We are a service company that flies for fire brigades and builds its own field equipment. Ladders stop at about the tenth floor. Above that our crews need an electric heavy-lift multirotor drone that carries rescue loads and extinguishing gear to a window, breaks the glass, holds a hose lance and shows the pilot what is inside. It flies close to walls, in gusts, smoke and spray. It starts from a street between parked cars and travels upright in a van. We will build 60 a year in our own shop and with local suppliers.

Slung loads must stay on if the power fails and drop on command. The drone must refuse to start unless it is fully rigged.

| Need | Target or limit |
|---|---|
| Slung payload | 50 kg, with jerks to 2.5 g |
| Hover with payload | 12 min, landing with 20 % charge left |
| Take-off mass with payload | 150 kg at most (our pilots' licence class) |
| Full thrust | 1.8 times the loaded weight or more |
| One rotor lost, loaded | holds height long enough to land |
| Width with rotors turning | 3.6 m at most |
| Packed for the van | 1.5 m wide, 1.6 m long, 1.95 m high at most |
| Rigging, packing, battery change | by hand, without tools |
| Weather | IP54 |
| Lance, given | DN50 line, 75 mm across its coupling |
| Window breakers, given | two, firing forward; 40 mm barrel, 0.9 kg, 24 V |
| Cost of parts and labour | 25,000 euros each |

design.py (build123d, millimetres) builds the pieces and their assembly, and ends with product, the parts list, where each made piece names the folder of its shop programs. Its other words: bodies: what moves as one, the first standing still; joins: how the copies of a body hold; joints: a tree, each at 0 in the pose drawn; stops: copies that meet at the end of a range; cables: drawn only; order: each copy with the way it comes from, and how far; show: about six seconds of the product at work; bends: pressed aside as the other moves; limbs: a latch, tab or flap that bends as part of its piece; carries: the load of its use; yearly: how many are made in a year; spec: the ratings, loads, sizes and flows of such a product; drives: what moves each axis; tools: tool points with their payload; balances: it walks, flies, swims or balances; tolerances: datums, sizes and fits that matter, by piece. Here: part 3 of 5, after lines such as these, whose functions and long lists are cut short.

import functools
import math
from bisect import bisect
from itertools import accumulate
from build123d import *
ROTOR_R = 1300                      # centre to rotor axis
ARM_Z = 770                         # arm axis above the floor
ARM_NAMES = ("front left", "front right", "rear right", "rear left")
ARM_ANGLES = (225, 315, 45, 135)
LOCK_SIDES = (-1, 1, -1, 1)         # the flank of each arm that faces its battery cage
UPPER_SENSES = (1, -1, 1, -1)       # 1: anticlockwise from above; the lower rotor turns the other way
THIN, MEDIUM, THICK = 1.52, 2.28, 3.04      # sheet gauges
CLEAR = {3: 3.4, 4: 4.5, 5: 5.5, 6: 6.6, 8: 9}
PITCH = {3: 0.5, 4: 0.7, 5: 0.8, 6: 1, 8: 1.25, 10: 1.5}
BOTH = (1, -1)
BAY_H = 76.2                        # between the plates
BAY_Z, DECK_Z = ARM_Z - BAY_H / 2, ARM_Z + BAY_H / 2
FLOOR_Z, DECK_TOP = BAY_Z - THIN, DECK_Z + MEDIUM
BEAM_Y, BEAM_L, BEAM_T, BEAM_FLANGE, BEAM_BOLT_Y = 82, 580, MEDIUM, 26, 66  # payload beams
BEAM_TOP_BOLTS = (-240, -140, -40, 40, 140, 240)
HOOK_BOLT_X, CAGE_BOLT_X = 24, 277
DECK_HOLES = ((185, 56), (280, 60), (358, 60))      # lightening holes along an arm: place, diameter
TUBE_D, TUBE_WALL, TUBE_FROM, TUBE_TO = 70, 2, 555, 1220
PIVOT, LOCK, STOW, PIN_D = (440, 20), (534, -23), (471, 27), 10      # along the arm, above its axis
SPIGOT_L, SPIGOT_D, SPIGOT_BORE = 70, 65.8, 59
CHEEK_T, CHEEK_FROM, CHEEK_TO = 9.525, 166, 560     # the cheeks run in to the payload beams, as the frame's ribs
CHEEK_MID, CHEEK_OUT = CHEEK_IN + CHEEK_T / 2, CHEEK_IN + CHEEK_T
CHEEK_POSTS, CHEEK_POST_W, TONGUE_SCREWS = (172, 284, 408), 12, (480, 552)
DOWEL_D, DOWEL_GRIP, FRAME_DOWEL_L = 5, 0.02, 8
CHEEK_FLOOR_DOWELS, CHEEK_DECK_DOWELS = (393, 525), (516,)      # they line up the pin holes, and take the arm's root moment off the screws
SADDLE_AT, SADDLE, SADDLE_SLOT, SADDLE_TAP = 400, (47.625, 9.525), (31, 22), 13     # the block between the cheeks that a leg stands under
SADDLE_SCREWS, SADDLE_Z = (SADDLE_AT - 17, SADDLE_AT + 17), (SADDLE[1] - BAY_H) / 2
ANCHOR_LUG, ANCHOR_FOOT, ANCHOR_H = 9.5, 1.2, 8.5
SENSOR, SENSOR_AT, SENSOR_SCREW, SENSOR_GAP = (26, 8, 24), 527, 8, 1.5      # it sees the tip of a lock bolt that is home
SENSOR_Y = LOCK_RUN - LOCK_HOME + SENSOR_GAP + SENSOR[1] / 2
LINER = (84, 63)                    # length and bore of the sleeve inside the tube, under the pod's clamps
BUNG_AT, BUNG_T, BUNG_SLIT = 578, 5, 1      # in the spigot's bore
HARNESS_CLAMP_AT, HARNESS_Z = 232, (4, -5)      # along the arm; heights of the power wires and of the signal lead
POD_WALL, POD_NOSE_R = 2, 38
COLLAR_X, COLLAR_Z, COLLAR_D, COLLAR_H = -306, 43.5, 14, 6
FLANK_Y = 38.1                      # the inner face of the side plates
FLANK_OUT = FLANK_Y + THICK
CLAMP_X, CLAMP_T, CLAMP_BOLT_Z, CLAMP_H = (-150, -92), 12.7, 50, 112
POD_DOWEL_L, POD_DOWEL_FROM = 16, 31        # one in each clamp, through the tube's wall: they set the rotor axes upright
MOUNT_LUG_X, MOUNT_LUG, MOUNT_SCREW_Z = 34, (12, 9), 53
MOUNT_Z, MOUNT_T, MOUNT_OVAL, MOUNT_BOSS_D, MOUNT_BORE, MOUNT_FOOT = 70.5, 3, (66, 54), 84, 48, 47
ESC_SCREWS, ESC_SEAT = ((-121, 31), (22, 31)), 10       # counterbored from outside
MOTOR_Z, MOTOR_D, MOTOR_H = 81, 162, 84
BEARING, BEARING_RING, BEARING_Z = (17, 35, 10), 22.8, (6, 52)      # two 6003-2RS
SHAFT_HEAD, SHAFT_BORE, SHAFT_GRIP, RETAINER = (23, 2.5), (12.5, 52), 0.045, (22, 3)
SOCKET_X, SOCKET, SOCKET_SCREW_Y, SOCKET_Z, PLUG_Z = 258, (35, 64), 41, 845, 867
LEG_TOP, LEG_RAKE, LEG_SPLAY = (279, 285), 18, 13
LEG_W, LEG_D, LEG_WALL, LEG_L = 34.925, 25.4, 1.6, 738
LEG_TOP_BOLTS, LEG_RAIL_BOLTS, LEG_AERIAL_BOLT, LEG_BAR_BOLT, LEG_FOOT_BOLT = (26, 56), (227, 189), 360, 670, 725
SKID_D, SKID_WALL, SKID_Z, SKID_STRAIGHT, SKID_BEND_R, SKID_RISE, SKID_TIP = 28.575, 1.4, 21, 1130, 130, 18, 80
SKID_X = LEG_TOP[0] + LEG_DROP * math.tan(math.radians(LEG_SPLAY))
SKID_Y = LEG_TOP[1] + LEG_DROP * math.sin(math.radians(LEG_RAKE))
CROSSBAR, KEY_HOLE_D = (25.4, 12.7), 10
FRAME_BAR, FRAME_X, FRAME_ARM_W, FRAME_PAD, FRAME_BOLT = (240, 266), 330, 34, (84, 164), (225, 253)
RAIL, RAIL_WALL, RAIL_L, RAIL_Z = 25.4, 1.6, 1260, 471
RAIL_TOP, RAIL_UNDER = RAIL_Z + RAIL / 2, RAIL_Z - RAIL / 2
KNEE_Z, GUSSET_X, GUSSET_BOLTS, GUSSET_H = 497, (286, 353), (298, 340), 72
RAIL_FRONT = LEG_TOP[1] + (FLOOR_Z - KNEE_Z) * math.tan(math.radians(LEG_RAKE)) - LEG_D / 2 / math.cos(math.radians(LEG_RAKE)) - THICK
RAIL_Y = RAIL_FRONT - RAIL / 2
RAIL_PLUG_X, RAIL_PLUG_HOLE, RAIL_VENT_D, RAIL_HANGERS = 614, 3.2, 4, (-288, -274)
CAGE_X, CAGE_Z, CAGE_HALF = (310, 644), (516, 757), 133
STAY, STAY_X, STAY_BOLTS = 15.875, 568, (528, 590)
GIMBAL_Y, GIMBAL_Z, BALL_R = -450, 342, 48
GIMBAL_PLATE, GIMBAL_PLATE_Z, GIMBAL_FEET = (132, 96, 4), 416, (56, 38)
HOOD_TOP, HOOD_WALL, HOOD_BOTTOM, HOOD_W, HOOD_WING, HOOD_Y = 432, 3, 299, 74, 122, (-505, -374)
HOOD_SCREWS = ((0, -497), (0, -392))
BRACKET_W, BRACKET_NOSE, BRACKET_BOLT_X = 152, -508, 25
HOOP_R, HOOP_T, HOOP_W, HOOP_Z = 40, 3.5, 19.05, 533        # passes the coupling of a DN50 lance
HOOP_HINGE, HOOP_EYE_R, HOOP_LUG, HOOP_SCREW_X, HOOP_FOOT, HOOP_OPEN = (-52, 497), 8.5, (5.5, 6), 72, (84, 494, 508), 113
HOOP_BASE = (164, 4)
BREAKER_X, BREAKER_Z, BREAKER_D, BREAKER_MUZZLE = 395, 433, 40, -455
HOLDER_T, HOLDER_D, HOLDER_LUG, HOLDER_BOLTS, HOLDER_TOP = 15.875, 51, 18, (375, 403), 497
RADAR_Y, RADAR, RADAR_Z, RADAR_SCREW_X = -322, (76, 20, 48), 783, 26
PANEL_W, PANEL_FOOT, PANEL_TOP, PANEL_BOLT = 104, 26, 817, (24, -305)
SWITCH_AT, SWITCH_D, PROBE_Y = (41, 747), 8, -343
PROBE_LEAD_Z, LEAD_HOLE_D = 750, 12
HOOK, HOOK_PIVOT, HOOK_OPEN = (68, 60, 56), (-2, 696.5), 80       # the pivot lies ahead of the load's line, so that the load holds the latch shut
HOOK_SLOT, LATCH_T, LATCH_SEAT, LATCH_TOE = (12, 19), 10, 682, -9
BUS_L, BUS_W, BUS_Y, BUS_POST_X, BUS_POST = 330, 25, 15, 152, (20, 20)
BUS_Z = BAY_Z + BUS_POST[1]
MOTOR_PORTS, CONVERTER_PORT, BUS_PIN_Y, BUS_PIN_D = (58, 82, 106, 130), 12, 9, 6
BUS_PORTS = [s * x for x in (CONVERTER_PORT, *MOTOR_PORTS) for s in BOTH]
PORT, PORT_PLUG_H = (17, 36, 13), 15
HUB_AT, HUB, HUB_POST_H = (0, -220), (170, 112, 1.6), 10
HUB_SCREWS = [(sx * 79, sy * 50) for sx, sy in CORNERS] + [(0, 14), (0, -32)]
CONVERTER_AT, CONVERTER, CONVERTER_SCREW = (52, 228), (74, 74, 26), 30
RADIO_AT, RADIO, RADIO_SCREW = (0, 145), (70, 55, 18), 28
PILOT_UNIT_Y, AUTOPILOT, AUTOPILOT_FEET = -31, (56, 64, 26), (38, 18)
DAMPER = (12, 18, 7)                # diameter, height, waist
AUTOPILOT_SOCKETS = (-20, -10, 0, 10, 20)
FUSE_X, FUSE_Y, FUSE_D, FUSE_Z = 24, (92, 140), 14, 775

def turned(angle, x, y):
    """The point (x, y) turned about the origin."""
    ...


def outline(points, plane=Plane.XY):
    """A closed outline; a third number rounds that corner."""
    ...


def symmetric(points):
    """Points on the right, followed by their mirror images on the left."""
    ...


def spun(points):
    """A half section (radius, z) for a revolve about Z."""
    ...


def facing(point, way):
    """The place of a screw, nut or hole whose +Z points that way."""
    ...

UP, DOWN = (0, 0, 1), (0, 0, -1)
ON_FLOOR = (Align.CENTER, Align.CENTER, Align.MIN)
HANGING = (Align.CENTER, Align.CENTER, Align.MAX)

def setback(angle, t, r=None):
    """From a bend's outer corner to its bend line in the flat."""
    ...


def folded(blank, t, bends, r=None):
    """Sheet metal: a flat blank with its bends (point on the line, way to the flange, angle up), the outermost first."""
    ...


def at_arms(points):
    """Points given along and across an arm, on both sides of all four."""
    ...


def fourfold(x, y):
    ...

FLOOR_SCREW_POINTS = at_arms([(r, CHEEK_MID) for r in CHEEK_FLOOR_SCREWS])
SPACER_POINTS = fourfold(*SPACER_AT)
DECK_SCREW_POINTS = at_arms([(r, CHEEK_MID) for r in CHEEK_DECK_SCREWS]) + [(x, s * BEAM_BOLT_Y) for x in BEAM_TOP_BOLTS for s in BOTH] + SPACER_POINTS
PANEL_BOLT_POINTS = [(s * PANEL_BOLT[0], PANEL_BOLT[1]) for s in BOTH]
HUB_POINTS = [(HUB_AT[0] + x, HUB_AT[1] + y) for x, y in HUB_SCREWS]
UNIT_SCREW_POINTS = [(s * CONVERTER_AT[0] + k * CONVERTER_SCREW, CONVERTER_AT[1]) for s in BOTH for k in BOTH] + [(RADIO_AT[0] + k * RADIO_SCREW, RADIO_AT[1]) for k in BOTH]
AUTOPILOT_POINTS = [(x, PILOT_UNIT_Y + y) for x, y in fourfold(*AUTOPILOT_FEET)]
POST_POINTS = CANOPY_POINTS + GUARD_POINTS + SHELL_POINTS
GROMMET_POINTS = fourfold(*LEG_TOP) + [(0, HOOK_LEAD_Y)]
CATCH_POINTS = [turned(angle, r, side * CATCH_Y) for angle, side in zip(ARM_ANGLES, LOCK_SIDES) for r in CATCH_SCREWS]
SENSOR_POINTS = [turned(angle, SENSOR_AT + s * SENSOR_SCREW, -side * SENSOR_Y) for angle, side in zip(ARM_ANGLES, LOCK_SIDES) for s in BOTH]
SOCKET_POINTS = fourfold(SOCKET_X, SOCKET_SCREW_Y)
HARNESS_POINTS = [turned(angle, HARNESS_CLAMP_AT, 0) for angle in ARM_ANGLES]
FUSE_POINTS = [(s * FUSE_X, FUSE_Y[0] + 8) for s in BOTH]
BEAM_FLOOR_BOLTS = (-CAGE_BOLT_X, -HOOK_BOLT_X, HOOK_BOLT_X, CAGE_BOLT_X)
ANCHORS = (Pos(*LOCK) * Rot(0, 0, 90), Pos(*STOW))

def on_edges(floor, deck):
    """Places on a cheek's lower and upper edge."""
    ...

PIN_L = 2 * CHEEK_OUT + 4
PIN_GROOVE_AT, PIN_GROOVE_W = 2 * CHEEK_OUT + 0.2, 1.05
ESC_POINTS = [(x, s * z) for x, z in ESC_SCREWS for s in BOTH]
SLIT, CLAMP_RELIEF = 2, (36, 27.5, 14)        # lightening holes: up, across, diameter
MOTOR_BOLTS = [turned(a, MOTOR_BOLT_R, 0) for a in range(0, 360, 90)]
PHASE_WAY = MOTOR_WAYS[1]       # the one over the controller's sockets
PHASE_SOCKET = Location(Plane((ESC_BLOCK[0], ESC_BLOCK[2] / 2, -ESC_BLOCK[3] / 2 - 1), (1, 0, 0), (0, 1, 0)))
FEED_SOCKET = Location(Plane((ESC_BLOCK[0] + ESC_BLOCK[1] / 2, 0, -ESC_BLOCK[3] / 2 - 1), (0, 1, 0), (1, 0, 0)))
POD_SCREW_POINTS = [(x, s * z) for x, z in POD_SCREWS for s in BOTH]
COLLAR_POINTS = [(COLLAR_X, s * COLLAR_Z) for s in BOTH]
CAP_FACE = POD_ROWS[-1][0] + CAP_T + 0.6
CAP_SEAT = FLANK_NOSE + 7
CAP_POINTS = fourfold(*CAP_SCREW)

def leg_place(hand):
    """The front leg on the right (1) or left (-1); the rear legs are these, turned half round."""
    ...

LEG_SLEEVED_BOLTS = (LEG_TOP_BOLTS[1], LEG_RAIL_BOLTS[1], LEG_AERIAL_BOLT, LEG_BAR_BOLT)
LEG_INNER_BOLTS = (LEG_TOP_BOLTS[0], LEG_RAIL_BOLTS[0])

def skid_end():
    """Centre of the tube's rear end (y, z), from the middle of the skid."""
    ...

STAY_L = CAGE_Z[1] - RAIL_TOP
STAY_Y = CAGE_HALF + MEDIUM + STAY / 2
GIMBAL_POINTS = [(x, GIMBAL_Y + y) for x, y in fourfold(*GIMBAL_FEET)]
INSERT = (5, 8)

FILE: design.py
def make_camera_bracket():
    """Reaches forward from under the front rail, in the aircraft's coordinates."""
    back, half = -RAIL_Y + RAIL / 2, BRACKET_W / 2
    with BuildPart() as bracket:
        extrude(outline([(back, HOOD_TOP), (back, RAIL_UNDER), (-RAIL_FRONT - 0.3, RAIL_UNDER), (-RAIL_FRONT - 0.3, RAIL_TOP - 2), (BRACKET_NOSE + 8, RAIL_TOP - 2), (BRACKET_NOSE + 8, HOOD_TOP)], Plane.YZ), half - 2, both=True)
        extrude(outline(symmetric([(half - 8, RAIL_Z - 11, 16), (half, RAIL_TOP - 2)]), Plane.XZ.offset(-BRACKET_NOSE - 9)), 16, dir=(0, -1, 0))
        with Locations((0, BRACKET_NOSE + 8, HOOD_TOP)):
            Box(4, 12, RAIL_Z - HOOD_TOP, align=ON_FLOOR)
        with BuildSketch(Plane.XY.offset(HOOD_TOP)):        # hollow from below, between ribs
            with Locations([(s * 27, GIMBAL_Y + 21) for s in BOTH]):
                RectangleRounded(42, 134, 5)
            with Locations([(s * 58, y) for s in BOTH for y in (GIMBAL_Y, GIMBAL_Y + 68)]):
                RectangleRounded(26, 42, 5)
        extrude(amount=RAIL_TOP - HOOD_TOP - 5, mode=Mode.SUBTRACT)
        with Locations([facing((x, y, HOOD_TOP), DOWN) for x, y in GIMBAL_POINTS] + [Pos(s * BRACKET_BOLT_X, -RAIL_Y, RAIL_UNDER) for s in BOTH]):
            Hole(INSERT[0] / 2, INSERT[1] + 6)
        with Locations([facing((x, y, HOOD_TOP), DOWN) for x, y in HOOD_SCREWS]):
            Hole(1.45, 13)
    return bracket.part


def make_camera_hood():
    """Shields the gimbal from spray, in the aircraft's coordinates."""
    (front, back), t = HOOD_Y, HOOD_WALL
    wing = [(HOOD_W + 1, HOOD_BOTTOM, 16), (HOOD_W + 6, HOOD_BOTTOM + 32, 120), (HOOD_W + 22, HOOD_BOTTOM + 76, 200), (HOOD_WING, HOOD_TOP - 8), (HOOD_WING, HOOD_TOP, 2)]
    cheek = [(back, HOOD_TOP), (front, HOOD_TOP), (front + 14, HOOD_BOTTOM + 64, 40), (front + 50, HOOD_BOTTOM + 12, 14), (back, HOOD_BOTTOM + 12)]
    with BuildPart() as hood:
        extrude(outline(symmetric(wing), Plane.XZ.offset(-back)), t, dir=(0, -1, 0))
        for s in BOTH:
            extrude(outline(cheek, Plane.YZ.offset(s * (HOOD_W - t / 2))), t / 2, both=True)
        extrude(outline(symmetric([(HOOD_WING, back), (HOOD_WING, back - 40, 10), (HOOD_W + 4, front, 10)]), Plane.XY.offset(HOOD_TOP)), t, dir=DOWN)
        with Locations([(x, y, HOOD_TOP) for x, y in GIMBAL_POINTS + list(HOOD_SCREWS)]):
            Hole(CLEAR[4] / 2, t)
        with Locations(facing((0, back, GIMBAL_PLATE_Z + 4), (0, 1, 0))):       # for the gimbal's lead
            Hole(5, t)
    return hood.part


YAW_FOOT = GIMBAL_PLATE_Z - GIMBAL_Z - 8


def make_gimbal_mount():
    """Plate and yaw stator. The gimbal's four parts share the ball's centre as their origin."""
    z = GIMBAL_PLATE_Z - GIMBAL_Z
    with BuildPart() as mount:
        with BuildSketch(Plane.XY.offset(z)):
            RectangleRounded(*GIMBAL_PLATE[:2], 8)
            with Locations(fourfold(*GIMBAL_FEET)):
                Circle(CLEAR[4] / 2, mode=Mode.SUBTRACT)
        extrude(amount=GIMBAL_PLATE[2])
        with Locations((0, 0, YAW_FOOT - 6)):
            Cylinder(5, z - YAW_FOOT + 6, align=ON_FLOOR)
            Cylinder(8, 3, align=ON_FLOOR)
    return mount.part


def make_gimbal_yaw_arm():
    z = GIMBAL_PLATE_Z - GIMBAL_Z - 0.1
    with BuildPart() as arm:
        extrude(outline([(0, YAW_FOOT - 8), (58, YAW_FOOT - 8, 6), (58, 0), (66, 0), (66, YAW_FOOT, 14), (0, YAW_FOOT)], Plane.YZ), 10, both=True)
        with Locations((0, 0, YAW_FOOT - 12)):
            Cylinder(11, z - YAW_FOOT + 12, align=ON_FLOOR)
        with Locations(facing((0, 56, 0), (0, 1, 0))):
            Cylinder(15, 10, align=ON_FLOOR)
            Cylinder(5, 6, align=HANGING)
        with Locations((0, 0, YAW_FOOT - 6.05)):
            Cylinder(5.05, 20, align=ON_FLOOR, mode=Mode.SUBTRACT)
            Cylinder(8.05, 3.1, align=ON_FLOOR, mode=Mode.SUBTRACT)
    return arm.part


def make_gimbal_roll_arm():
    with BuildPart() as arm:
        with BuildSketch():
            Circle(BALL_R + 7)
            Circle(BALL_R + 2, mode=Mode.SUBTRACT)
            Rectangle(60, 60, align=(Align.MAX, Align.MIN), mode=Mode.INTERSECT)
        extrude(amount=9, both=True)
        with Locations(facing((0, BALL_R + 1, 0), (0, 1, 0))):
            Cylinder(13, 6.9, align=ON_FLOOR)
        with Locations(facing((0, 56, 0), (0, 1, 0))):
            Hole(5.05, 6.1)
        with Locations(facing((-43, 0, 0), (-1, 0, 0))):
            Cylinder(16, 16, align=ON_FLOOR)
            Cylinder(6, 10, align=HANGING)
    return arm.part


def make_gimbal_camera():
    with BuildPart() as ball:
        Sphere(BALL_R)
        with BuildPart(mode=Mode.SUBTRACT):     # seams of the shell's segments
            with Locations(Rot(0, 30, 0), Rot(0, -30, 0)):
                Box(2 * BALL_R + 2, 2 * BALL_R + 2, 0.8)
            Sphere(BALL_R - 0.6, mode=Mode.SUBTRACT)
        with Locations(facing((0, -BALL_R + 1, 0), (0, -1, 0))):
            Cylinder(27, 12, align=HANGING)
            Cylinder(30, 5, align=ON_FLOOR, mode=Mode.SUBTRACT)
            CounterSinkHole(18, 22, 6, 100)
        with Locations(facing((-42.9, 0, 0), (-1, 0, 0))):
            Cylinder(24, 8, align=ON_FLOOR, mode=Mode.SUBTRACT)
            Hole(6.05, 10)
        with Locations(facing((31, -BALL_R + 10, 17), (0, -1, 0))):      # rangefinder
            Hole(5, 8)
    return ball.part


def make_gimbal_lens():
    with BuildPart() as lens:
        revolve(spun([(0, 0), (18, 0), (18, 2.5), (10, 4.3, 25), (0, 4.6)]), Axis.Z)
    return lens.part


HOOP_BASE_TOP = RAIL_TOP + HOOP_BASE[1]


HOOP_POST_W = 12


def hoop_lug():
    (x, z), r = HOOP_HINGE, HOOP_LUG[0]
    with BuildSketch() as lug:
        with Locations((x, z)):
            Circle(r)
            Rectangle(2 * r, z - RAIL_TOP, align=(Align.CENTER, Align.MAX))
    return lug.sketch


def make_hoop_base():
    """x and y are the aircraft's x and z: a strip with the hinge lug at the left and the screw's post at the right."""
    on_rail = (Align.CENTER, Align.MIN, Align.CENTER)
    with BuildPart() as base:
        with Locations((0, RAIL_TOP)):
            Box(*HOOP_BASE, HOOP_W, align=on_rail)
        with Locations((HOOP_SCREW_X, RAIL_TOP)):
            Box(HOOP_POST_W, HOOP_FOOT[1] - RAIL_TOP, HOOP_W, align=on_rail)
        extrude(hoop_lug(), HOOP_LUG[1] / 2, both=True)
        with Locations(HOOP_HINGE):
            Hole(2.05)
        with Locations(facing((HOOP_SCREW_X, RAIL_TOP, 0), (0, 1, 0))):
            Hole(3)
        with Locations([facing((s * BRACKET_BOLT_X, HOOP_BASE_TOP, 0), (0, 1, 0)) for s in BOTH]):
            CounterSinkHole(CLEAR[4] / 2, 4.5, HOOP_BASE[1], 90)
    return base.part


def hoop_outline():
    (x, z), (toe, sole, instep), outer = HOOP_HINGE, HOOP_FOOT, HOOP_R + HOOP_T
    with BuildSketch() as side:
        with Locations((0, HOOP_Z)):
            Circle(outer)
            Circle(HOOP_R, mode=Mode.SUBTRACT)
            Rectangle(2 * outer, outer, align=(Align.CENTER, Align.MAX), mode=Mode.SUBTRACT)
        add(outline([(-HOOP_R, HOOP_Z), (-outer, HOOP_Z), (x - HOOP_EYE_R, z), (x + HOOP_EYE_R, z), (-HOOP_R, HOOP_Z - 14)]))
        with Locations(HOOP_HINGE):
            Circle(HOOP_EYE_R)
        add(outline([(HOOP_R, HOOP_Z), (HOOP_R, HOOP_Z - 14), (outer, sole, 6), (toe, sole, 4), (toe, instep, 4), (outer + 2, instep, 15), (outer, HOOP_Z)]))
    return side.sketch


HOOP_FORK = (HOOP_LUG[1] + 0.4, HOOP_HINGE[1] + 8)      # width, and height of its roof


def make_lance_hoop():
    with BuildPart() as hoop:
        extrude(hoop_outline(), HOOP_W / 2, both=True)
        with Locations((HOOP_HINGE[0], HOOP_FORK[1] - 10, 0)):
            Box(30, 20, HOOP_FORK[0], mode=Mode.SUBTRACT)
        with Locations(HOOP_HINGE):
            Hole(1.99)
        with Locations(facing((HOOP_SCREW_X, HOOP_FOOT[1], 0), (0, 1, 0))):
            Hole(CLEAR[6] / 2)
    return hoop.part


RING_SCREW_L = 23


def make_ring_screw():
    with BuildPart() as screw:
        revolve(spun([(0, -RING_SCREW_L), (2.4, -RING_SCREW_L), (3, 0.6 - RING_SCREW_L), (3, 0), (6.5, 0), (6.5, 2), (3.5, 5), (0, 5)]), Axis.Z)
        with Locations(Pos(0, 0, 16) * Rot(90, 0, 0)):
            Torus(13, 2.5)
    return screw.part


HOLDER_PINCH_Z = BREAKER_Z - HOLDER_D / 2 - 6


def holder_outline():
    """Slit collar for a window breaker, on a tab for the rail; x from the collar's centre, inward negative."""
    left, right = HOLDER_BOLTS[0] - BREAKER_X - 9, HOLDER_BOLTS[1] - BREAKER_X + 9
    with BuildSketch() as side:
        with Locations((0, BREAKER_Z)):
            Circle(HOLDER_D / 2)
        add(outline([(left, HOLDER_TOP, 3), (left, RAIL_UNDER, 6), (-12, BREAKER_Z), (right, BREAKER_Z), (right, HOLDER_TOP, 3)]))
        add(outline(symmetric([(HOLDER_LUG / 2, HOLDER_PINCH_Z - 6, 1.5), (HOLDER_LUG / 2, BREAKER_Z)])))
        fillet([v for v in side.vertices() if abs(math.hypot(v.X, v.Y - BREAKER_Z) - HOLDER_D / 2) < 0.01 and abs(v.X) < HOLDER_D / 2 - 0.1], 3.3)
    return side.sketch


def make_breaker_holder():
    with BuildPart() as holder:
        extrude(holder_outline(), HOLDER_T / 2, both=True)
        with Locations((0, BREAKER_Z)):
            Hole(BREAKER_D / 2)
        with Locations((0, HOLDER_PINCH_Z)):
            Box(SLIT, 28, HOLDER_T, mode=Mode.SUBTRACT)
        with Locations([(x - BREAKER_X, RAIL_Z) for x in HOLDER_BOLTS]):
            Hole(CLEAR[5] / 2)
        with Locations(facing((0, HOLDER_PINCH_Z, 0), (1, 0, 0))):
            Hole(CLEAR[4] / 2)
    return holder.part


def make_window_breaker():
    """Launcher with its striker and firing grip; it points along +Z from its muzzle, +Y up."""
    r, grip_z = BREAKER_D / 2, BREAKER_MUZZLE + RAIL_FRONT + HOLDER_T + 24
    with BuildPart() as breaker:
        revolve(spun([(0, -330), (r, -330, 5), (r, 0), (15, 0), (15, 14), (7, 18), (7, 90), (12.5, 96), (12.5, 122, 6), (0, 138)]), Axis.Z)
        with BuildSketch(Plane.XZ.offset(-14)):
            with Locations((0, grip_z)):
                RectangleRounded(27, 40, 9)
        with BuildSketch(Plane.XZ.offset(-72)):
            with Locations((0, grip_z)):
                RectangleRounded(18, 30, 6)
        loft()
    return breaker.part


def make_muzzle_ring():
    with BuildPart() as ring:
        revolve(spun([(BREAKER_D / 2, -36), (25.5, -36), (25.5, 4, 3), (15, 4), (15, 0), (BREAKER_D / 2, 0)]), Axis.Z)
    return ring.part


PANEL_BENDS = [((0, setback(90, THIN)), (0, -1), -90)]


def nose_panel_blank():
    """Upright on XY, y up from the floor plate, its front toward +Z."""
    foot = lambda y: 2 * setback(90, THIN) - (y - RADAR_Y)
    with BuildSketch() as blank:
        add(outline(symmetric([(PANEL_W / 2, foot(RADAR_Y + PANEL_FOOT), 4), (PANEL_W / 2, PANEL_TOP - BAY_Z, 4)])))
        with Locations([(x, foot(y)) for x, y in PANEL_BOLT_POINTS] + [(s * RADAR_SCREW_X, RADAR_Z - BAY_Z) for s in BOTH]):
            Circle(CLEAR[4] / 2, mode=Mode.SUBTRACT)
        with Locations((SWITCH_AT[0], SWITCH_AT[1] - BAY_Z)):
            Circle(SWITCH_D / 2 + 0.15, mode=Mode.SUBTRACT)
        with Locations((0, RADAR_Z - BAY_Z), (0, PROBE_LEAD_Z - BAY_Z)):        # the radar covers its own lead's hole
            Circle(LEAD_HOLE_D / 2, mode=Mode.SUBTRACT)
    return blank.sketch


def make_nose_panel():
    with BuildPart() as panel:
        add(folded(nose_panel_blank(), THIN, PANEL_BENDS))
    return panel.part


def make_obstacle_radar():
    with BuildPart() as radar:
        with BuildSketch():
            RectangleRounded(RADAR[0], RADAR[2], 6)
        extrude(amount=RADAR[1])
        chamfer(radar.edges().group_by(Axis.Z)[-1], 1.5)
        with Locations([(s * 15, 0, RADAR[1]) for s in BOTH]):
            Box(28, 30, 1, mode=Mode.SUBTRACT)
        with Locations([(0, y, RADAR[1] - 8) for y in (5, -13)]):       # the lid's clips
            Box(RADAR[0] + 4, 4, 10)
        with Locations([facing((s * RADAR_SCREW_X, 0, 0), DOWN) for s in BOTH]):
            Hole(2, 9)
    return radar.part


def make_push_switch():
    with BuildPart() as switch:
        revolve(spun([(0, -16), (3.3, -16), (3.3, -10), (SWITCH_D / 2, -10), (SWITCH_D / 2, 0), (5.5, 0), (5.5, 2), (3, 2), (3, 4.5, 1), (0, 4.5)]), Axis.Z)
    return switch.part


def make_air_probe():
    with BuildPart() as probe:
        revolve(spun([(0, -12), (1.8, -12), (2.5, -10), (2.5, 0), (4, 0), (4, 2), (2.5, 3), (2.5, 12), (4, 14), (4, 24), (0, 24)]), Axis.Z)
    return probe.part


HOOK_TOP = FLOOR_Z - THICK


def cover_screws(points, plane, d=5):
    """The heads of a bought unit's cover screws, on a plane that faces out."""
    with BuildPart() as heads:
        with Locations(plane), Locations(points):
            Cylinder(d / 2, 1.2, align=ON_FLOOR)
        with BuildSketch(plane.offset(1.2)):
            with Locations(points):
                RegularPolygon(d / 4, 6)
        extrude(amount=-0.9, mode=Mode.SUBTRACT)
    return heads.part


def make_release_hook():
    """Servo release; the load's eye goes into the slot, whose wall strips it off the opening latch."""
    wide, long, high = HOOK
    with BuildPart() as hook:
        with BuildSketch(Plane.XY.offset(HOOK_TOP)):
            RectangleRounded(wide, 2 * BEAM_BOLT_Y + 18, 6)
            with Locations(fourfold(HOOK_BOLT_X, BEAM_BOLT_Y)):
                Circle(CLEAR[5] / 2, mode=Mode.SUBTRACT)
        extrude(amount=-4)
        extrude(outline(symmetric([(wide / 2, HOOK_TOP - high, 4), (wide / 2, HOOK_TOP)]), Plane.XZ), long / 2, both=True)
        with BuildSketch(Plane.XZ.offset(long / 2 - 6)):        # ears for a canister's sway braces
            add(outline(symmetric([(47, HOOK_TOP - 39, 7), (47, HOOK_TOP - 4)])))
            with Locations([(s * 40, HOOK_TOP - 31) for s in BOTH]):
                Circle(3, mode=Mode.SUBTRACT)
        extrude(amount=5)
        add(cover_screws([(x, HOOK_TOP - high / 2 - 2 + z) for x, z in fourfold(wide / 2 - 5, high / 2 - 7)], Plane.XZ.offset(long / 2)))
        with Locations((0, 0, HOOK_TOP - high)):
            Box(wide, *HOOK_SLOT, align=ON_FLOOR, mode=Mode.SUBTRACT)
        with Locations((0, LATCH_TOE, HOOK_TOP - high)):        # the latch's room, open to the rear; its front wall is the latch's stop
            Box(LATCH_T + 0.2, long, high - 4, align=(Align.CENTER, Align.MIN, Align.MIN), mode=Mode.SUBTRACT)
        with Locations(facing((0, *HOOK_PIVOT), (1, 0, 0))):
            Cylinder(3, LATCH_T + 2)
    return hook.part


def make_hook_latch():
    """A J that hangs from its pivot, and swings open to the rear."""
    (y, z), throat, back = HOOK_PIVOT, HOOK_SLOT[0] / 2 + 1, HOOK_SLOT[0] / 2 + 1 + LATCH_T
    with BuildPart() as latch:
        with BuildSketch(Plane.YZ):
            add(outline([(LATCH_TOE, LATCH_SEAT - 5), (0, LATCH_SEAT - LATCH_T, 8), (back, LATCH_SEAT - LATCH_T, 10), (back, z, 8), (y + 2, z + 6), (y, z - 6),
                         (throat, z - 6, 3), (throat, LATCH_SEAT, 3), (LATCH_TOE, LATCH_SEAT)]))
            with Locations(HOOK_PIVOT):
                Circle(6.5)
                Circle(3.03, mode=Mode.SUBTRACT)
        extrude(amount=LATCH_T / 2, both=True)
    return latch.part


HANGER_X = sum(RAIL_HANGERS) / 2


def make_height_radar():
    """Hangs under the rail, its top on XY."""
    with BuildPart() as radar:
        extrude(outline(symmetric([(29, -91), (25, -79), (25, -52, 3), (13, -38, 6), (13, 0)]), Plane.XZ), 12, both=True)
        extrude(outline(symmetric([(29, -91), (25, -79), (25, -52, 3)]), Plane.XZ), 22, both=True)
        add(cover_screws([(s * 20, -57) for s in BOTH], Plane.XZ.offset(22), 4))
        with Locations([(x - HANGER_X, 0) for x in RAIL_HANGERS]):
            Hole(2, 12)
    return radar.part


def make_link_antenna():
    with BuildPart() as antenna:
        extrude(outline([(-12, 0), (-12, -14, 4), (22, -14), (22, -34, 3), (42, -34, 3), (42, 0)], Plane.XZ), 9, both=True)
        with Locations(Pos(33, 0, -30) * Rot(0, -4, 0)):
            Cone(3.5, 7, 203, align=HANGING)
        with Locations([(x - HANGER_X, 0) for x in RAIL_HANGERS]):
            Hole(2, 12)
    return antenna.part


AERIAL_STRAP = 3


def make_leg_antenna():
    """Paddle and whip on a strap that lies on a right leg's outer face (XY), y up the leg."""
    upper, lower = -LEG_RAIL_BOLTS[1], -LEG_AERIAL_BOLT
    hang = Pos(0, upper - 14, AERIAL_STRAP) * Rot(0, 0, 5.5 - LEG_SPLAY)
    with BuildPart() as antenna:
        with BuildSketch():
            SlotCenterPoint((0, (upper + lower) / 2), (0, upper), 16)
            with Locations((0, upper), (0, lower)):
                Circle(CLEAR[5] / 2, mode=Mode.SUBTRACT)
        extrude(amount=AERIAL_STRAP)
        with BuildSketch(Plane(hang)):
            add(outline(symmetric([(9, -128, 5), (22, -108, 24), (10, -48, 80), (11, 0, 8)])))
        extrude(amount=16, taper=8)
        with Locations(hang * Pos(0, -124, 8) * Rot(-92, 0, 0)):
            Cone(3.5, 6.5, 372, align=HANGING)
    return antenna.part


# ================================================================ electrics
def busbar_blank():
    """The plus bar; the minus bar is the same, turned half round."""
    with BuildSketch() as blank:
        with Locations((0, BUS_Y)):
            RectangleRounded(BUS_L, BUS_W, 4)
        with Locations([(x, BUS_PIN_Y) for x in BUS_PORTS]):
            Circle(BUS_PIN_D / 2 + 0.1, mode=Mode.SUBTRACT)
        with Locations([(s * BUS_POST_X, BUS_Y) for s in BOTH]):
            Circle(CLEAR[6] / 2, mode=Mode.SUBTRACT)
    return blank.sketch


def make_busbar():
    with BuildPart() as bar:
        extrude(busbar_blank(), THICK)
    return bar.part

def make_insulator():
    with BuildPart() as post:
        with BuildSketch():
            RegularPolygon(BUS_POST[0] / 2, 6)
        extrude(amount=BUS_POST[1])
        with Locations((0, 0, BUS_POST[1])):
            Hole(3, 9)
        with Locations(facing((0, 0, 0), DOWN)):
            Hole(2.5, 8)
    return post.part


def make_cable_lug():
    with BuildPart() as lug:
        with BuildSketch():
            with Locations((8, 0)):
                SlotOverall(34, 18)
            Circle(3.2, mode=Mode.SUBTRACT)
        extrude(amount=2.5)
        with Locations(facing((17, 0, 7), (1, 0, 0))):
            Cylinder(6.8, 20, align=ON_FLOOR)
    return lug.part


def make_lug_boot():
    """Covers a lug and its screw, and is set in sealant on the busbar."""
    with BuildPart() as boot:
        with BuildSketch():
            with Locations((17, 0)):
                SlotOverall(55, 21)
        extrude(amount=15.5)
        fillet(boot.edges().group_by(Axis.Z)[-1], 2)
        with BuildSketch():
            with Locations((17, 0)):
                SlotOverall(52.4, 18.4)
            with Locations((42, 0)):
                Rectangle(12, 14)
        extrude(amount=14.2, mode=Mode.SUBTRACT)
    return boot.part


def port_key(play):
    w, l = PORT[0] / 2 - 2 + play, PORT[1] / 2 - 2 + play
    return outline([(-w, -l), (w, -l), (w, l - 4), (w - 4, l), (4 - w, l), (-w, l - 4)])


def make_power_socket():
    with BuildPart() as socket:
        Box(*PORT, align=ON_FLOOR)
        extrude(Plane.XY.offset(3) * port_key(0.05), PORT[2], mode=Mode.SUBTRACT)
        with Locations([(0, s * BUS_PIN_Y) for s in BOTH]):
            Cylinder(BUS_PIN_D / 2, THICK + 1.5, align=HANGING)
    return socket.part


def make_power_plug():
    with BuildPart() as plug:
        Box(PORT[0], PORT[1], PORT_PLUG_H, align=ON_FLOOR)
        chamfer(plug.edges().group_by(Axis.Z)[-1], 1.5)
        extrude(port_key(0), 3.5 - PORT[2])
    return plug.part


def make_fuse_holder():
    """Sealed in-line holder on a foot, under the deck; its cap points aft."""
    front, back = FUSE_Y
    with BuildPart() as holder:
        with Locations(facing((0, front, FUSE_Z), (0, 1, 0))):
            Cylinder(FUSE_D / 2, back - front, align=ON_FLOOR)
        with Locations(facing((0, back, FUSE_Z), (0, 1, 0))):
            Cylinder(FUSE_D / 2 + 1, 12, align=HANGING)
        with Locations((0, front + 8, DECK_Z)):
            Box(12, 14, DECK_Z - FUSE_Z, align=HANGING)
            Hole(2, 11)
    return holder.part


def make_hub_board():
    with BuildPart() as board:
        with BuildSketch():
            Rectangle(*HUB[:2])
            with Locations(HUB_SCREWS):
                Circle(1.6, mode=Mode.SUBTRACT)
        extrude(amount=HUB[2])
    return board.part


def make_finned_unit(size, screw_x):
    """A sealed, finned case with two M4 holes in its bottom."""
    with BuildPart() as unit:
        Box(*size, align=ON_FLOOR)
        fillet(unit.edges().filter_by(Axis.Z), 4)
        with Locations((0, 0, size[2])), GridLocations(8, 0, 7, 1):
            Box(4, size[1], 10, mode=Mode.SUBTRACT)
        with Locations([facing((s * screw_x, 0, 0), DOWN) for s in BOTH]):
            Hole(2, 9)
    return unit.part


def make_autopilot():
    with BuildPart() as unit:
        with BuildSketch():
            RectangleRounded(2 * AUTOPILOT_FEET[0] + 12, AUTOPILOT[1], 6)
            with Locations(fourfold(*AUTOPILOT_FEET)):
                Circle(CLEAR[4] / 2, mode=Mode.SUBTRACT)
        extrude(amount=4)
        Box(*AUTOPILOT, align=ON_FLOOR)
        chamfer(unit.edges().group_by(Axis.Z)[-1], 2)
        with Locations([(x, -AUTOPILOT[1] / 2, 13) for x in AUTOPILOT_SOCKETS] + [(x, AUTOPILOT[1] / 2, 13) for x in AUTOPILOT_SOCKETS[1::2]]):     # keyed sockets; the antennas' at the rear
            Box(8, 8, 12, mode=Mode.SUBTRACT)
    return unit.part


# ================================================================ where each copy stands, in the order of assembly
# Screws in metal that have no lock nut or spring washer are set with threadlocker, the motor bearings with retaining compound.
PLACES, BODIES, JOINS, JOINTS, STOPS, LIMBS, BENDS, DRIVES, ORDER = {}, {"frame": []}, [], [], [], [], [], [], []
FLIGHT = 8 * 360
PARKED, SWUNG_BACK, UNCAUGHT, UNLOCKED, FOLDED = {}, {}, {}, {}, {}     # for transport: rotors across the arms, blades along them, catches down, locks out, arms up
LEFT, RIGHT, FRONT, BACK = (-1, 0, 0), (1, 0, 0), (0, -1, 0), (0, 1, 0)
HALF_TURNS = (Rot(0, 0, 0), Rot(0, 0, 180))
SIDEWAYS = Rot(-90, 0, 0)       # a piece's +Z to +Y
UPRIGHT = Rot(90, 0, 0)         # a piece's +Y to +Z


def spot(frame, *point):
    return [round(v, 3) for v in (frame * Pos(*point)).position]


def heading(frame, way):
    return [round(v, 5) for v in (frame * Pos(*way)).position - frame.position]


def copy(piece, at, body="frame"):
    """Places one more copy of a piece on a body, and gives its name."""
    PLACES.setdefault(piece, []).append(at)
    BODIES.setdefault(body, []).append(name := f"{piece}-{len(PLACES[piece])}")
    return name


def fit(steps, piece, places, way=UP, travel=110, body="frame", join=None, **words):
    """Puts copies in, each from its own direction way; join: (the copy that holds them, how)."""
    names, last = [], None
    for at in places if isinstance(places, list) else [places]:
        names.append(copy(piece, at, body))
        if heading(at, way) != last:
            last = heading(at, way)
            steps.append({"put": [], "from": last, "travel": travel, **words})
        steps[-1]["put"].append(names[-1])
        if join:
            JOINS.append([names[-1], *join])
    return names if isinstance(places, list) else names[0]


def fit_group(steps, name, inner, way=None, travel=110, **words):
    steps.append({"group": name, "steps": inner})
    steps.append({"put": ["@" + name], **({"from": list(way), "travel": travel} if way else {}), **words})


def standing(points, z):
    return [Pos(x, y, z) for x, y in points]


def hanging(points, z):
    return [facing((x, y, z), DOWN) for x, y in points]


def bolt(steps, size, seats, grip, d=5, body="frame"):
    """Through bolts with their heads on the seats, and lock nuts grip further on."""
    fit(steps, size, seats, travel=grip + 25, body=body)
    fit(steps, f"Lock nut M{d}", [at * facing((0, 0, -grip), DOWN) for at in seats], travel=14, body=body)


def hinge(name, on, moves, frame, axis=UP, **words):
    JOINTS.append({"name": name, "type": "hinge", "on": on, "moves": moves, "at": spot(frame, 0, 0, 0), "axis": heading(frame, axis), **words})


ARMS = [Pos(0, 0, ARM_Z) * Rot(0, 0, angle) for angle in ARM_ANGLES]
PODS = [arm * Pos(ROTOR_R, 0, 0) for arm in ARMS]
ARM_BODIES = [f"{name} arm" for name in ARM_NAMES]
LEGS = [(turn * leg_place(hand), hand) for turn in HALF_TURNS for hand in BOTH]
HAND = {1: "right", -1: "left"}


def build_centre_frame(steps):
    floor = fit(steps, "Floor plate", Pos(0, 0, FLOOR_Z))
    fit(steps, "Board standoff", standing(HUB_POINTS, FLOOR_Z), DOWN, 20, join=(floor, "press"))
    fit(steps, "Clinch nut M3", standing(CATCH_POINTS, BAY_Z), travel=8, join=(floor, "press"))
    fit(steps, "Grommet", standing(GROMMET_POINTS, FLOOR_Z), travel=12)
    for arm, side, name in zip(ARMS, LOCK_SIDES, ARM_NAMES):
        # A pair of cheeks is screwed to its saddle on two setting mandrels, through the pivot and the lock holes
        fit(inner := [], "Leg saddle", arm * Pos(SADDLE_AT, 0, SADDLE_Z))
        for s in (side, -side):
            cheek = fit(inner, "Cheek", place := arm * Pos(0, s * CHEEK_MID, 0) * UPRIGHT, (0, 0, -s), 30)
            fit(inner, "Cap screw M5x20", [arm * facing((r, s * CHEEK_OUT, SADDLE_Z), (0, s, 0)) for r in SADDLE_SCREWS], travel=25)
            for edge, proud in ((on_edges(CHEEK_FLOOR_DOWELS, ()), THIN), (on_edges((), CHEEK_DECK_DOWELS), MEDIUM)):
                fit(inner, "Frame dowel", [place * at * Pos(0, 0, proud - FRAME_DOWEL_L) for at in edge], travel=12, join=(cheek, "press"))
        nuts = [place * at * Rot(90 - side * 90, 0, 0) * Pos(0, 0, CHEEK_T / 2) for at in ANCHORS]
        fit(inner, "Anchor nut", nuts, travel=15)
        fit(inner, "Screw M3x8", [at * Pos(s * ANCHOR_LUG, 0, ANCHOR_FOOT) for at in nuts for s in BOTH], travel=15)
        fit_group(steps, f"{name} cheeks", inner, UP)
        fit(steps, "Lock sensor", arm * Pos(SENSOR_AT, -side * SENSOR_Y, -BAY_H / 2), travel=40)
    fit(steps, "Screw M3x8", hanging(SENSOR_POINTS, FLOOR_Z), travel=15)
    fit(steps, "Tongue", [Rot(0, 0, angle) * Pos(0, 0, FLOOR_Z - THICK) for angle in ARM_ANGLES], DOWN)
    fit(steps, "Gear frame", Pos(0, 0, FLOOR_Z - THICK), DOWN)
    fit(steps, "Frame spacer", standing(SPACER_POINTS, BAY_Z))
    plain = at_arms([(r, CHEEK_MID) for r in CHEEK_POSTS[:-1]]) + [(x, y) for x, y in at_arms([(CHEEK_POSTS[-1], CHEEK_MID)]) if abs(y) > abs(x)]
    fit(steps, "Screw M5x12", hanging(plain + SPACER_POINTS, FLOOR_Z), travel=20)
    fit(steps, "Screw M5x16", hanging([p for p in FLOOR_SCREW_POINTS if p not in plain], FLOOR_Z - THICK), travel=20)
    bolt(steps, "Screw M5x12", hanging(fourfold(*FRAME_BOLT), FLOOR_Z - THICK), THICK + THIN)
    for k, turn in enumerate(HALF_TURNS):
        beam = fit(inner := [], "Payload beam", turn * Pos(0, BEAM_Y, ARM_Z) * UPRIGHT)
        fit(inner, "Clinch nut M5", [turn * at for at in standing([(x, BEAM_BOLT_Y) for x in BEAM_FLOOR_BOLTS], BAY_Z + BEAM_T)
                                  + hanging([(x, BEAM_BOLT_Y) for x in BEAM_TOP_BOLTS], DECK_Z - BEAM_T)], travel=8, join=(beam, "press"))
        fit_group(steps, f"payload beam {k + 1}", inner, UP)
    steps.append({"put": [copy("Release hook", Pos()), copy("Hook latch", Pos(), "hook latch")], "from": DOWN, "travel": 70})
    fit(steps, "Screw M5x16", hanging(fourfold(HOOK_BOLT_X, BEAM_BOLT_Y), HOOK_TOP - 4), travel=20)
    hinge("hook", "frame", "hook latch", Pos(0, *HOOK_PIVOT), RIGHT, range=[0, HOOK_OPEN])
    STOPS.append({"joint": "hook", "at": 0, "between": ["Hook latch-1", "Release hook-1"]})
    # The load presses the latch on its stop, so it holds without power; to let 50 kg go takes 1 N m for the lift and 1.4 N m for the friction
    DRIVES.append({"joint": "hook", "by": ["Release hook-1", "Hook latch-1"], "rated": 7.8, "peak": 9.5, "speed": 240})


BUS_TOP = BUS_Z + THICK
HUB_Z = FLOOR_Z + HUB_POST_H
PANEL = Pos(0, RADAR_Y + THIN, BAY_Z) * UPRIGHT
AUTOPILOT_Z = DECK_TOP + DAMPER[1]


def plug_in(steps, ports):
    for x in ports:     # plugged in and held by its sprung contacts
        fit(steps, "Power plug", Pos(x, 0, BUS_TOP + PORT[2]), travel=60, join=(f"Power socket-{BUS_PORTS.index(x) + 1}", "press"))


def build_electrics(steps):
    posts = fourfold(BUS_POST_X, BUS_Y)
    fit(steps, "Insulator", standing(posts, BAY_Z))
    fit(steps, "Screw M5x8", hanging(posts, FLOOR_Z), travel=15)
    bars = fit(inner := [], "Busbar", [turn * Pos(0, 0, BUS_Z) for turn in HALF_TURNS])
    for socket in fit(inner, "Power socket", standing([(x, 0) for x in BUS_PORTS], BUS_TOP), travel=20):
        JOINS.extend([socket, bar, "solder"] for bar in bars)       # the bars are epoxy-coated, and the soldered pins are sealed with lacquer
    fit_group(steps, "busbars", inner, UP)
    fit(steps, "Cable lug", lugs := [Pos(x, y, BUS_TOP) * HALF_TURNS[x < 0] for x, y in posts])
    fit(steps, "Conical washer", standing(posts, BUS_TOP + 2.5), travel=20)
    fit(steps, "Screw M6x14", standing(posts, BUS_TOP + 4), travel=20)
    for at in lugs:
        fit(steps, "Lug boot", at, travel=25, join=(bars[at.position.Y < 0], "glue"))
    plug_in(steps, [s * CONVERTER_PORT for s in BOTH])
    fit(steps, "Converter", standing([(s * CONVERTER_AT[0], CONVERTER_AT[1]) for s in BOTH], BAY_Z))
    fit(steps, "Radio", Pos(*RADIO_AT, BAY_Z))
    fit(steps, "Screw M4x8", hanging(UNIT_SCREW_POINTS, FLOOR_Z), travel=15)
    fit(steps, "Hub board", Pos(*HUB_AT, HUB_Z))
    fit(steps, "Screw M3x8", standing(HUB_POINTS, HUB_Z + HUB[2]), travel=15)
    fit(steps, "Air probe", Pos(0, PROBE_Y, BAY_Z), travel=30)
    fit(steps, "Thin nut M5", facing((0, PROBE_Y, FLOOR_Z), DOWN), travel=15)
    fit(inner := [], "Nose panel", PANEL)
    fit(inner, "Lead grommet", PANEL * Pos(0, PROBE_LEAD_Z - BAY_Z, 0), travel=12)
    fit(inner, "Obstacle radar", PANEL * Pos(0, RADAR_Z - BAY_Z, THIN))
    fit(inner, "Screw M4x8", [PANEL * facing((s * RADAR_SCREW_X, RADAR_Z - BAY_Z, 0), DOWN) for s in BOTH], travel=15)
    switch = PANEL * Pos(SWITCH_AT[0], SWITCH_AT[1] - BAY_Z, THIN)
    fit(inner, "Arming switch", switch, travel=30)
    fit(inner, "Thin nut M8", switch * facing((0, 0, -THIN), DOWN), travel=20)
    fit_group(steps, "nose panel", inner, UP)
    bolt(steps, "Screw M4x10", hanging(PANEL_BOLT_POINTS, FLOOR_Z), 2 * THIN, 4)
    deck = fit(inner := [], "Deck plate", Pos(0, 0, DECK_Z))
    fit(inner, "Shell standoff", standing(POST_POINTS, DECK_Z), DOWN, 20, join=(deck, "press"))
    # Both sockets face the same way, so that the plus pole of each lies on the plus bar's side
    fit(inner, "Battery socket", [Pos(s * SOCKET_X, 0, DECK_TOP) for s in BOTH], travel=40)
    bolt(inner, "Screw M4x12", standing(SOCKET_POINTS, DECK_TOP + 4), 4 + MEDIUM, 4)
    fit(inner, "Damper", standing(AUTOPILOT_POINTS, DECK_TOP), travel=15)
    fit(inner, "Lock nut M4", hanging(AUTOPILOT_POINTS, DECK_Z), travel=14)
    fit(inner, "Fuse holder", [Pos(s * FUSE_X, 0, 0) for s in BOTH], DOWN, 20)
    fit(inner, "Screw M4x12", standing(FUSE_POINTS, DECK_TOP), travel=15)
    fit_group(steps, "deck", inner, UP)
    fit(steps, "Screw M5x12", standing(DECK_SCREW_POINTS, DECK_TOP), travel=20)
    fit(steps, "Autopilot", Pos(0, PILOT_UNIT_Y, AUTOPILOT_Z))
    fit(steps, "Screw M4x8", standing(AUTOPILOT_POINTS, AUTOPILOT_Z + 4), travel=15)


def outer_face(leg, s, lift=0.0):
    return leg * facing((0, -LEG_D / 2 - lift, -s), FRONT)


def inner_face(leg, s, lift):
    return leg * facing((0, LEG_D / 2 + lift, -s), BACK)


def build_landing_gear(steps):
    y, z = skid_end()
    for side, legs in ((1, (LEGS[0], LEGS[3])), (-1, (LEGS[1], LEGS[2]))):
        skid = fit(inner := [], "Skid", Pos(side * SKID_X, 0, SKID_Z))
        for turn, (leg, hand) in zip(HALF_TURNS, legs):
            foot = turn * Pos(hand * SKID_X, -SKID_Y, SKID_Z)
            inner.append({"put": [copy(f"Foot {HAND[hand]}", foot)], "along": skid})
            bolt(inner, "Screw M5x50", [foot * facing((hand * (SKID_Z - 1.5), 0, 0), (hand, 0, 0))], 2 * SKID_Z - 3)
            tube = fit(inner, f"Leg {HAND[hand]}", leg, travel=45)
            fit(inner, "Clinch nut M6", [outer_face(leg, s, LEG_WALL - LEG_D) for s in LEG_INNER_BOLTS], travel=35, join=(tube, "press"))
            sleeved = [*LEG_SLEEVED_BOLTS[:2], *[LEG_AERIAL_BOLT] * (hand > 0), *[LEG_BAR_BOLT] * (leg.position.Y > 0)]
            fit(inner, "Crush sleeve", [leg * facing((0, LEG_D / 2, -s), BACK) for s in sleeved], travel=30)
            bolt(inner, "Screw M5x35", [outer_face(leg, LEG_FOOT_BOLT)], LEG_D)
            fit(inner, "Skid cap", turn * Pos(hand * SKID_X, -y, SKID_Z + z) * Rot(90 - SKID_RISE, 0, 0), travel=60, join=(skid, "press"))      # stretched on
        fit_group(steps, f"{HAND[side]} skid frame", inner, path=[[side * 55, 0, 0], [0, 0, -130], [side * 300, 0, 0]])
    for leg, _ in LEGS:
        fit(steps, "Screw M6x10", inner_face(leg, LEG_TOP_BOLTS[0], THICK), travel=15)
        bolt(steps, "Screw M5x35", [outer_face(leg, LEG_TOP_BOLTS[1])], LEG_D + THICK)
    # the rail frame is TIG-welded in a jig
    rails = fit(inner := [], "Cross rail", [turn * Pos(0, -RAIL_Y, RAIL_Z) for turn in HALF_TURNS])
    for turn in HALF_TURNS:
        side_rail = fit(inner, "Side rail", turn * Pos(STAY_X, 0, RAIL_Z) * Rot(0, 0, 90), travel=40)
        JOINS.extend([side_rail, rail, "weld"] for rail in rails)
        fit(inner, "Stay", [turn * Pos(STAY_X, s * STAY_Y, RAIL_TOP + STAY_L / 2) * Rot(0, -90, 0) for s in BOTH], RIGHT, 40, join=(side_rail, "weld"))
    for turn in HALF_TURNS:
        for hand in BOTH:
            fit(inner, "Rail plug", turn * Pos(hand * RAIL_L / 2, -RAIL_Y, RAIL_Z) * Rot(0, hand * 90, 0), travel=30)
            fit(inner, "Tapping screw 2.9", turn * facing((hand * RAIL_PLUG_X, -RAIL_FRONT, RAIL_Z), FRONT), travel=15)
            fit(inner, "Crush sleeve", [turn * facing((hand * x, -RAIL_FRONT, RAIL_Z), FRONT) for x in GUSSET_BOLTS], travel=30)
            fit(inner, f"Gusset {HAND[hand]}", turn * Pos(0, -RAIL_FRONT, KNEE_Z) * UPRIGHT, travel=40)
            bolt(inner, "Screw M5x35", [turn * facing((hand * x, -RAIL_FRONT - THICK, RAIL_Z), FRONT) for x in GUSSET_BOLTS], RAIL + THICK)
    fit_group(steps, "rail frame", inner, path=[[0, 0, -110], [1400, 0, 0]])
    rear = HALF_TURNS[1] * Pos(0, -LEG_TOP[1], FLOOR_Z) * Rot(-LEG_RAKE, 0, 0)
    fit(steps, "Crossbar", rear * Pos(0, -(LEG_D + CROSSBAR[1]) / 2, -LEG_BAR_BOLT * math.cos(math.radians(LEG_SPLAY))), FRONT, 40)
    bolt(steps, "Screw M5x35", [outer_face(leg, LEG_BAR_BOLT, RAIL_WALL) for leg, _ in LEGS[2:]], LEG_D + RAIL_WALL)
    for leg, hand in LEGS:
        fit(steps, "Screw M6x10", inner_face(leg, LEG_RAIL_BOLTS[0], THICK), travel=15)
        if hand > 0:
            fit(steps, "Leg antenna", leg * Pos(0, -LEG_D / 2, 0) * UPRIGHT, travel=40)
            bolt(steps, "Screw M5x40", [outer_face(leg, LEG_RAIL_BOLTS[1], AERIAL_STRAP)], LEG_D + THICK + AERIAL_STRAP)
            bolt(steps, "Screw M5x35", [outer_face(leg, LEG_AERIAL_BOLT, AERIAL_STRAP)], LEG_D + AERIAL_STRAP)
        else:
            bolt(steps, "Screw M5x35", [outer_face(leg, LEG_RAIL_BOLTS[1])], LEG_D + THICK)
    for k, turn in enumerate(HALF_TURNS):
        tray = fit(inner := [], "Cage tray", turn * Pos(0, 0, CAGE_Z[0]))
        for hand, end in zip(BOTH, HALF_TURNS):
            fit(inner, f"Cage end {HAND[hand]}", turn * end * Pos(0, -CAGE_HALF, 0) * UPRIGHT, travel=30, join=(tray, "weld"))
        fit_group(steps, f"cage {k + 1}", inner, heading(turn, RIGHT), 420)
        fit(steps, "Screw M5x12", [turn * at for at in hanging([(CAGE_BOLT_X, s * BEAM_BOLT_Y) for s in BOTH], FLOOR_Z - THIN - THICK)], travel=15)
        bolt(steps, "Screw M5x25", [turn * facing((STAY_X, s * CAGE_HALF, z), (0, -s, 0)) for s in BOTH for z in STAY_BOLTS], MEDIUM + STAY)


GIMBAL = Pos(0, GIMBAL_Y, GIMBAL_Z)
HOOP = Pos(0, -RAIL_Y, 0) * UPRIGHT


def build_equipment(steps):
    bracket = fit(inner := [], "Camera bracket", Pos())
    fit(inner, "Insert M4", hanging(GIMBAL_POINTS, HOOD_TOP) + standing([(s * BRACKET_BOLT_X, -RAIL_Y) for s in BOTH], RAIL_UNDER), travel=15, join=(bracket, "press"))      # melted in
    fit(inner, "Camera hood", Pos(), DOWN, 30)
    fit(inner, "Tapping screw 3.5", hanging(HOOD_SCREWS, HOOD_TOP - HOOD_WALL), travel=20)
    fit(inner, "Gimbal damper", hanging(GIMBAL_POINTS, HOOD_TOP - HOOD_WALL), travel=15)
    fit_group(steps, "camera bracket", inner, FRONT, 60)
    fit(steps, "Hoop base", HOOP, BACK, 30)
    fit(steps, "Countersunk screw M4x40", standing([(s * BRACKET_BOLT_X, -RAIL_Y) for s in BOTH], HOOP_BASE_TOP), travel=45)
    hoop = fit(steps, "Lance hoop", HOOP, BACK, 40, "hoop")
    fit(steps, "Hoop pin", HOOP * Pos(*HOOP_HINGE, -9), travel=25, body="hoop", join=(hoop, "press"))
    screw = Pos(HOOP_SCREW_X, -RAIL_Y, HOOP_FOOT[2])
    fit(steps, "Ring screw", screw, travel=30, body="ring screw")
    JOINTS.append({"name": "ring screw", "type": "screw", "on": "frame", "moves": "ring screw", "at": spot(screw, 0, 0, 0), "axis": UP, "pitch": PITCH[6],
                   "range": [0, 360 * (RING_SCREW_L + 40)], "comes_out": True})
    hinge("hoop", "frame", "hoop", HOOP * Pos(*HOOP_HINGE), range=[0, HOOP_OPEN], after={"ring screw": JOINTS[-1]["range"][1]})
    STOPS.extend({"joint": "hoop", "at": at, "between": [hoop, "Hoop base-1"]} for at in (0, HOOP_OPEN))
    steps.append({"put": [copy("Gimbal mount", GIMBAL), copy("Gimbal yaw arm", GIMBAL, "gimbal yaw"), copy("Gimbal roll arm", GIMBAL, "gimbal roll"),
                          copy("Gimbal camera", GIMBAL, "camera"), copy("Gimbal lens", GIMBAL * facing((0, 7 - BALL_R, 0), FRONT), "camera")], "from": FRONT, "travel": 150})
    fit(steps, "Screw M4x8", hanging(GIMBAL_POINTS, GIMBAL_PLATE_Z), travel=15)
    for name, on, moves, axis, travel, by in (("gimbal yaw", "frame", "gimbal yaw", UP, [-150, 150], ("mount", "yaw arm")), ("gimbal roll", "gimbal yaw", "gimbal roll", BACK, [-30, 30], ("yaw arm", "roll arm")),
                                              ("gimbal pitch", "gimbal roll", "camera", LEFT, [-90, 30], ("roll arm", "camera"))):
        hinge(name, on, moves, GIMBAL, axis, range=travel)
        DRIVES.append({"joint": name, "by": [f"Gimbal {part}-1" for part in by], "rated": 0.15, "peak": 0.35, "speed": 90})
    for side in BOTH:
        fit(steps, "Crush sleeve", [facing((side * x, -RAIL_FRONT, RAIL_Z), FRONT) for x in HOLDER_BOLTS], travel=30)
        holder = fit(steps, "Breaker holder", Pos(side * BREAKER_X, -RAIL_FRONT - HOLDER_T / 2, 0) * HALF_TURNS[side < 0] * UPRIGHT, RIGHT, 70)
        bolt(steps, "Screw M5x50", [facing((side * x, -RAIL_FRONT - HOLDER_T, RAIL_Z), FRONT) for x in HOLDER_BOLTS], HOLDER_T + RAIL)
        muzzle = Pos(side * BREAKER_X, BREAKER_MUZZLE, BREAKER_Z) * UPRIGHT
        steps.append({"put": [breaker := copy("Window breaker", muzzle), copy("Muzzle ring", muzzle)], "from": FRONT, "travel": 340})
        JOINS.append([holder, breaker, "clamp"])
        bolt(steps, "Screw M4x25", [facing((side * (BREAKER_X + HOLDER_LUG / 2), -RAIL_FRONT - HOLDER_T / 2, HOLDER_PINCH_Z), (side, 0, 0))], HOLDER_LUG, 4)
    for turn, piece in zip(HALF_TURNS, ("Height radar", "Link antenna")):
        fit(steps, piece, Pos(*turned(turn.orientation.Z, HANGER_X, -RAIL_Y), RAIL_UNDER), DOWN, 30)
        fit(steps, "Screw M4x10", [turn * Pos(x, -RAIL_Y, RAIL_UNDER + RAIL_WALL) for x in RAIL_HANGERS], travel=40)


ROTOR_NAMES = [f"{name} {level} rotor" for name in ARM_NAMES for level in ("upper", "lower")]


def rotor_place(k, flip):
    """The blades lie fore and aft."""
    return Pos(PODS[k].position) * Rot(0, 0, 90) * Rot(180 * flip, 0, 0) * Pos(0, 0, MOTOR_Z)


def build_motor(k, flip):
    arm, rotor, steps = ARM_BODIES[k], ROTOR_NAMES[2 * k + flip], []
    side = PODS[k] * Rot(180 * flip, 0, 0)
    fixed, moving = side * Pos(0, 0, MOTOR_Z), rotor_place(k, flip)
    base = fit(steps, "Motor base", fixed, body=arm)
    for z, way in zip(BEARING_Z, (DOWN, UP)):
        rings = [copy("Bearing outer ring", fixed * Pos(0, 0, z), arm), copy("Bearing inner ring", fixed * Pos(0, 0, z), rotor)]
        steps.append({"put": rings, "from": heading(fixed, way), "travel": 25})
        JOINS.append([rings[0], base, "press"])
        if way == DOWN:
            fit(steps, "Bearing sleeve", moving, travel=55, body=rotor)
    stator = fit(steps, "Stator", fixed, travel=45, body=arm, join=(base, "glue"))
    bell = fit(inner := [], "Bell", moving, body=rotor)
    fit(inner, "Motor shaft", moving, travel=85, body=rotor, join=(bell, "press"))
    ring = fit(inner, "Magnet ring", moving, DOWN, 80, rotor, (bell, "glue"))
    fit_group(steps, f"{rotor} bell", inner, heading(fixed, UP), 70)
    fit(steps, "Retainer", moving, DOWN, 15, rotor)     # its screw bears thrust only: the torque goes from the magnet ring through the bell to the blades
    fit(steps, "Screw M8x16", moving * facing((0, 0, BEARING_Z[0] - RETAINER[1]), DOWN), travel=20, body=rotor)
    plate = fit(steps, "Motor plate", side, DOWN, 20, arm)
    fit(steps, "Lead bush", side * Pos(*PHASE_WAY), DOWN, 50, arm, (plate, "press"))
    fit(steps, "Cap screw M6x20", [side * at for at in hanging(MOTOR_BOLTS, MOUNT_Z)], travel=25, body=arm)
    hinge(rotor, arm, rotor, PODS[k] * Pos(0, 0, (1 - 2 * flip) * MOTOR_Z), (0, 0, UPPER_SENSES[k] * (1 - 2 * flip)))
    # Rated at 14 A/mm2 in the forced-air winding, 24 kPa in the gap. The peak holds up to 2480 rpm, where it is 6.5 kW
    DRIVES.append({"joint": rotor, "by": [stator, ring], "rated": 15, "peak": 25, "speed": 2800 * 6})
    return steps


def build_arm(steps, k):
    arm, pod, body, side, name = ARMS[k], PODS[k], ARM_BODIES[k], LOCK_SIDES[k], ARM_NAMES[k]
    sides = [pod, pod * Rot(180, 0, 0)]
    knuckle = fit(inner := [], "Knuckle", arm, body=body)
    fit(inner, "Pivot bush", [arm * facing((r, s * BAY_H / 2, z), (0, s, 0)) for s in BOTH for r, z in (PIVOT, LOCK)], travel=10, body=body, join=(knuckle, "press"))
    fit(inner, "Tube bung", arm * Plane.YZ.offset(BUNG_AT).location, travel=SPIGOT_L, body=body, join=(knuckle, "glue"))
    tube = fit(inner, "Arm tube", arm, RIGHT, 80, body, (knuckle, "glue"))
    fit(inner, "Tube liner", arm * Plane((TUBE_TO, 0, 0), UP, LEFT).location, DOWN, LINER[0] + 5, body, (tube, "glue"))
    for x, flank in zip(CLAMP_X, sides):
        clamp = fit(inner, "Tube clamp", flank * Pos(x, 0, 0) * Rot(0, -90, 0), DOWN, 90, body, (tube, "clamp"))
        fit(inner, "Pod dowel", flank * facing((x, 0, -POD_DOWEL_FROM), DOWN), travel=30, body=body, join=(clamp, "press"))
    for j, flank in enumerate(sides):
        plate = flank * SIDEWAYS * Pos(0, 0, FLANK_Y)
        sheet = fit(wing := [], "Pod flank", plate, body=body)
        fit(wing, "Clinch nut M4", [plate * at for at in hanging(ESC_POINTS, 0)], travel=8, body=body, join=(sheet, "press"))
        fit_group(inner, f"{name} flank {j + 1}", wing, heading(plate, UP), 40)
    bolt(inner, "Cap screw M5x90", [pod * facing((x, FLANK_OUT, s * CLAMP_BOLT_Z), BACK) for x in CLAMP_X for s in BOTH], 2 * FLANK_OUT, body=body)
    for flip, flank in enumerate(sides):
        fit_group(inner, f"{ROTOR_NAMES[2 * k + flip]} motor", build_motor(k, flip), heading(flank, UP), 40)
    for flank in sides:
        fit(inner, "Screw M5x12", [flank * SIDEWAYS * at for at in standing(fourfold(MOUNT_LUG_X, MOUNT_SCREW_Z), FLANK_OUT)], travel=20, body=body)
    for j, flank in enumerate(sides):
        # A controller is plugged to its leads outside the frame, and screwed on from outside; it comes off again through the pod's window
        back = flank * SIDEWAYS * Pos(0, 0, FLANK_OUT)
        esc = fit(unit := [], "Speed controller", back, body=body)
        for plug, socket in (("Phase plug", PHASE_SOCKET), ("Feed plug", FEED_SOCKET)):
            fit(unit, plug, back * socket, travel=12, body=body, join=(esc, "press"))       # plugged in and latched
        fit_group(inner, f"{name} controller {j + 1}", unit, heading(back, UP), 40)
        fit(inner, "Cap screw M4x16", [back * at for at in standing(ESC_POINTS, ESC_SEAT)], travel=45, body=body)
    for flank in sides:
        fit(inner, "Pod half", flank * SIDEWAYS, travel=90, body=body)
        fit(inner, "Cap screw M3x6", [flank * SIDEWAYS * at for at in standing(POD_SCREW_POINTS, FLANK_OUT + POD_WALL)], travel=30, body=body)
    collars = [pod * SIDEWAYS * at for at in standing(COLLAR_POINTS, COLLAR_H)]
    fit(inner, "Cap screw M3x16", collars, travel=45, body=body)
    fit(inner, "Nut M3", [at * facing((0, 0, -2 * COLLAR_H), DOWN) for at in collars], travel=40, body=body)
    cap = fit(nose := [], "Nose cap", pod * SIDEWAYS, body=body)
    fit(nose, "Green lamp" if pod.position.X < 0 else "Red lamp", pod * facing((CAP_FACE + 1, 0, 0), RIGHT), travel=30, body=body, join=(cap, "glue"))
    fit_group(inner, f"{name} nose", nose, heading(pod, RIGHT), 45)
    fit(inner, "Cap screw M3x12", [pod * facing((CAP_SEAT, y, z), RIGHT) for y, z in CAP_POINTS], travel=25, body=body)
    fit_group(steps, body, inner, UP, 110)
    pin = arm * Pos(PIVOT[0], side * CHEEK_OUT, PIVOT[1]) * Rot(-side * 90, 0, 0)
    fit(steps, "Pivot pin", pin, travel=PIN_L + 5)
    fit(steps, "E-clip", pin * Pos(0, 0, -PIN_GROOVE_AT - 1.02), LEFT, 16)


def connect_arms(steps):
    """An arm's plugs are fed in under its pivot pin and through the beam's window, and seated through the deck's side window."""
    plug_in(steps, [s * x for x in MOTOR_PORTS for s in BOTH])
    for arm in ARMS:
        to_hole = [(DECK_HOLES[1][0] - HARNESS_CLAMP_AT) * v for v in heading(arm, RIGHT)]
        steps.append({"put": [copy("Harness clamp", arm * Pos(HARNESS_CLAMP_AT, 0, 0))], "path": [[0, 0, -1], to_hole, [0, 0, 60]]})
    fit(steps, "Screw M4x12", standing(HARNESS_POINTS, DECK_TOP), travel=15)
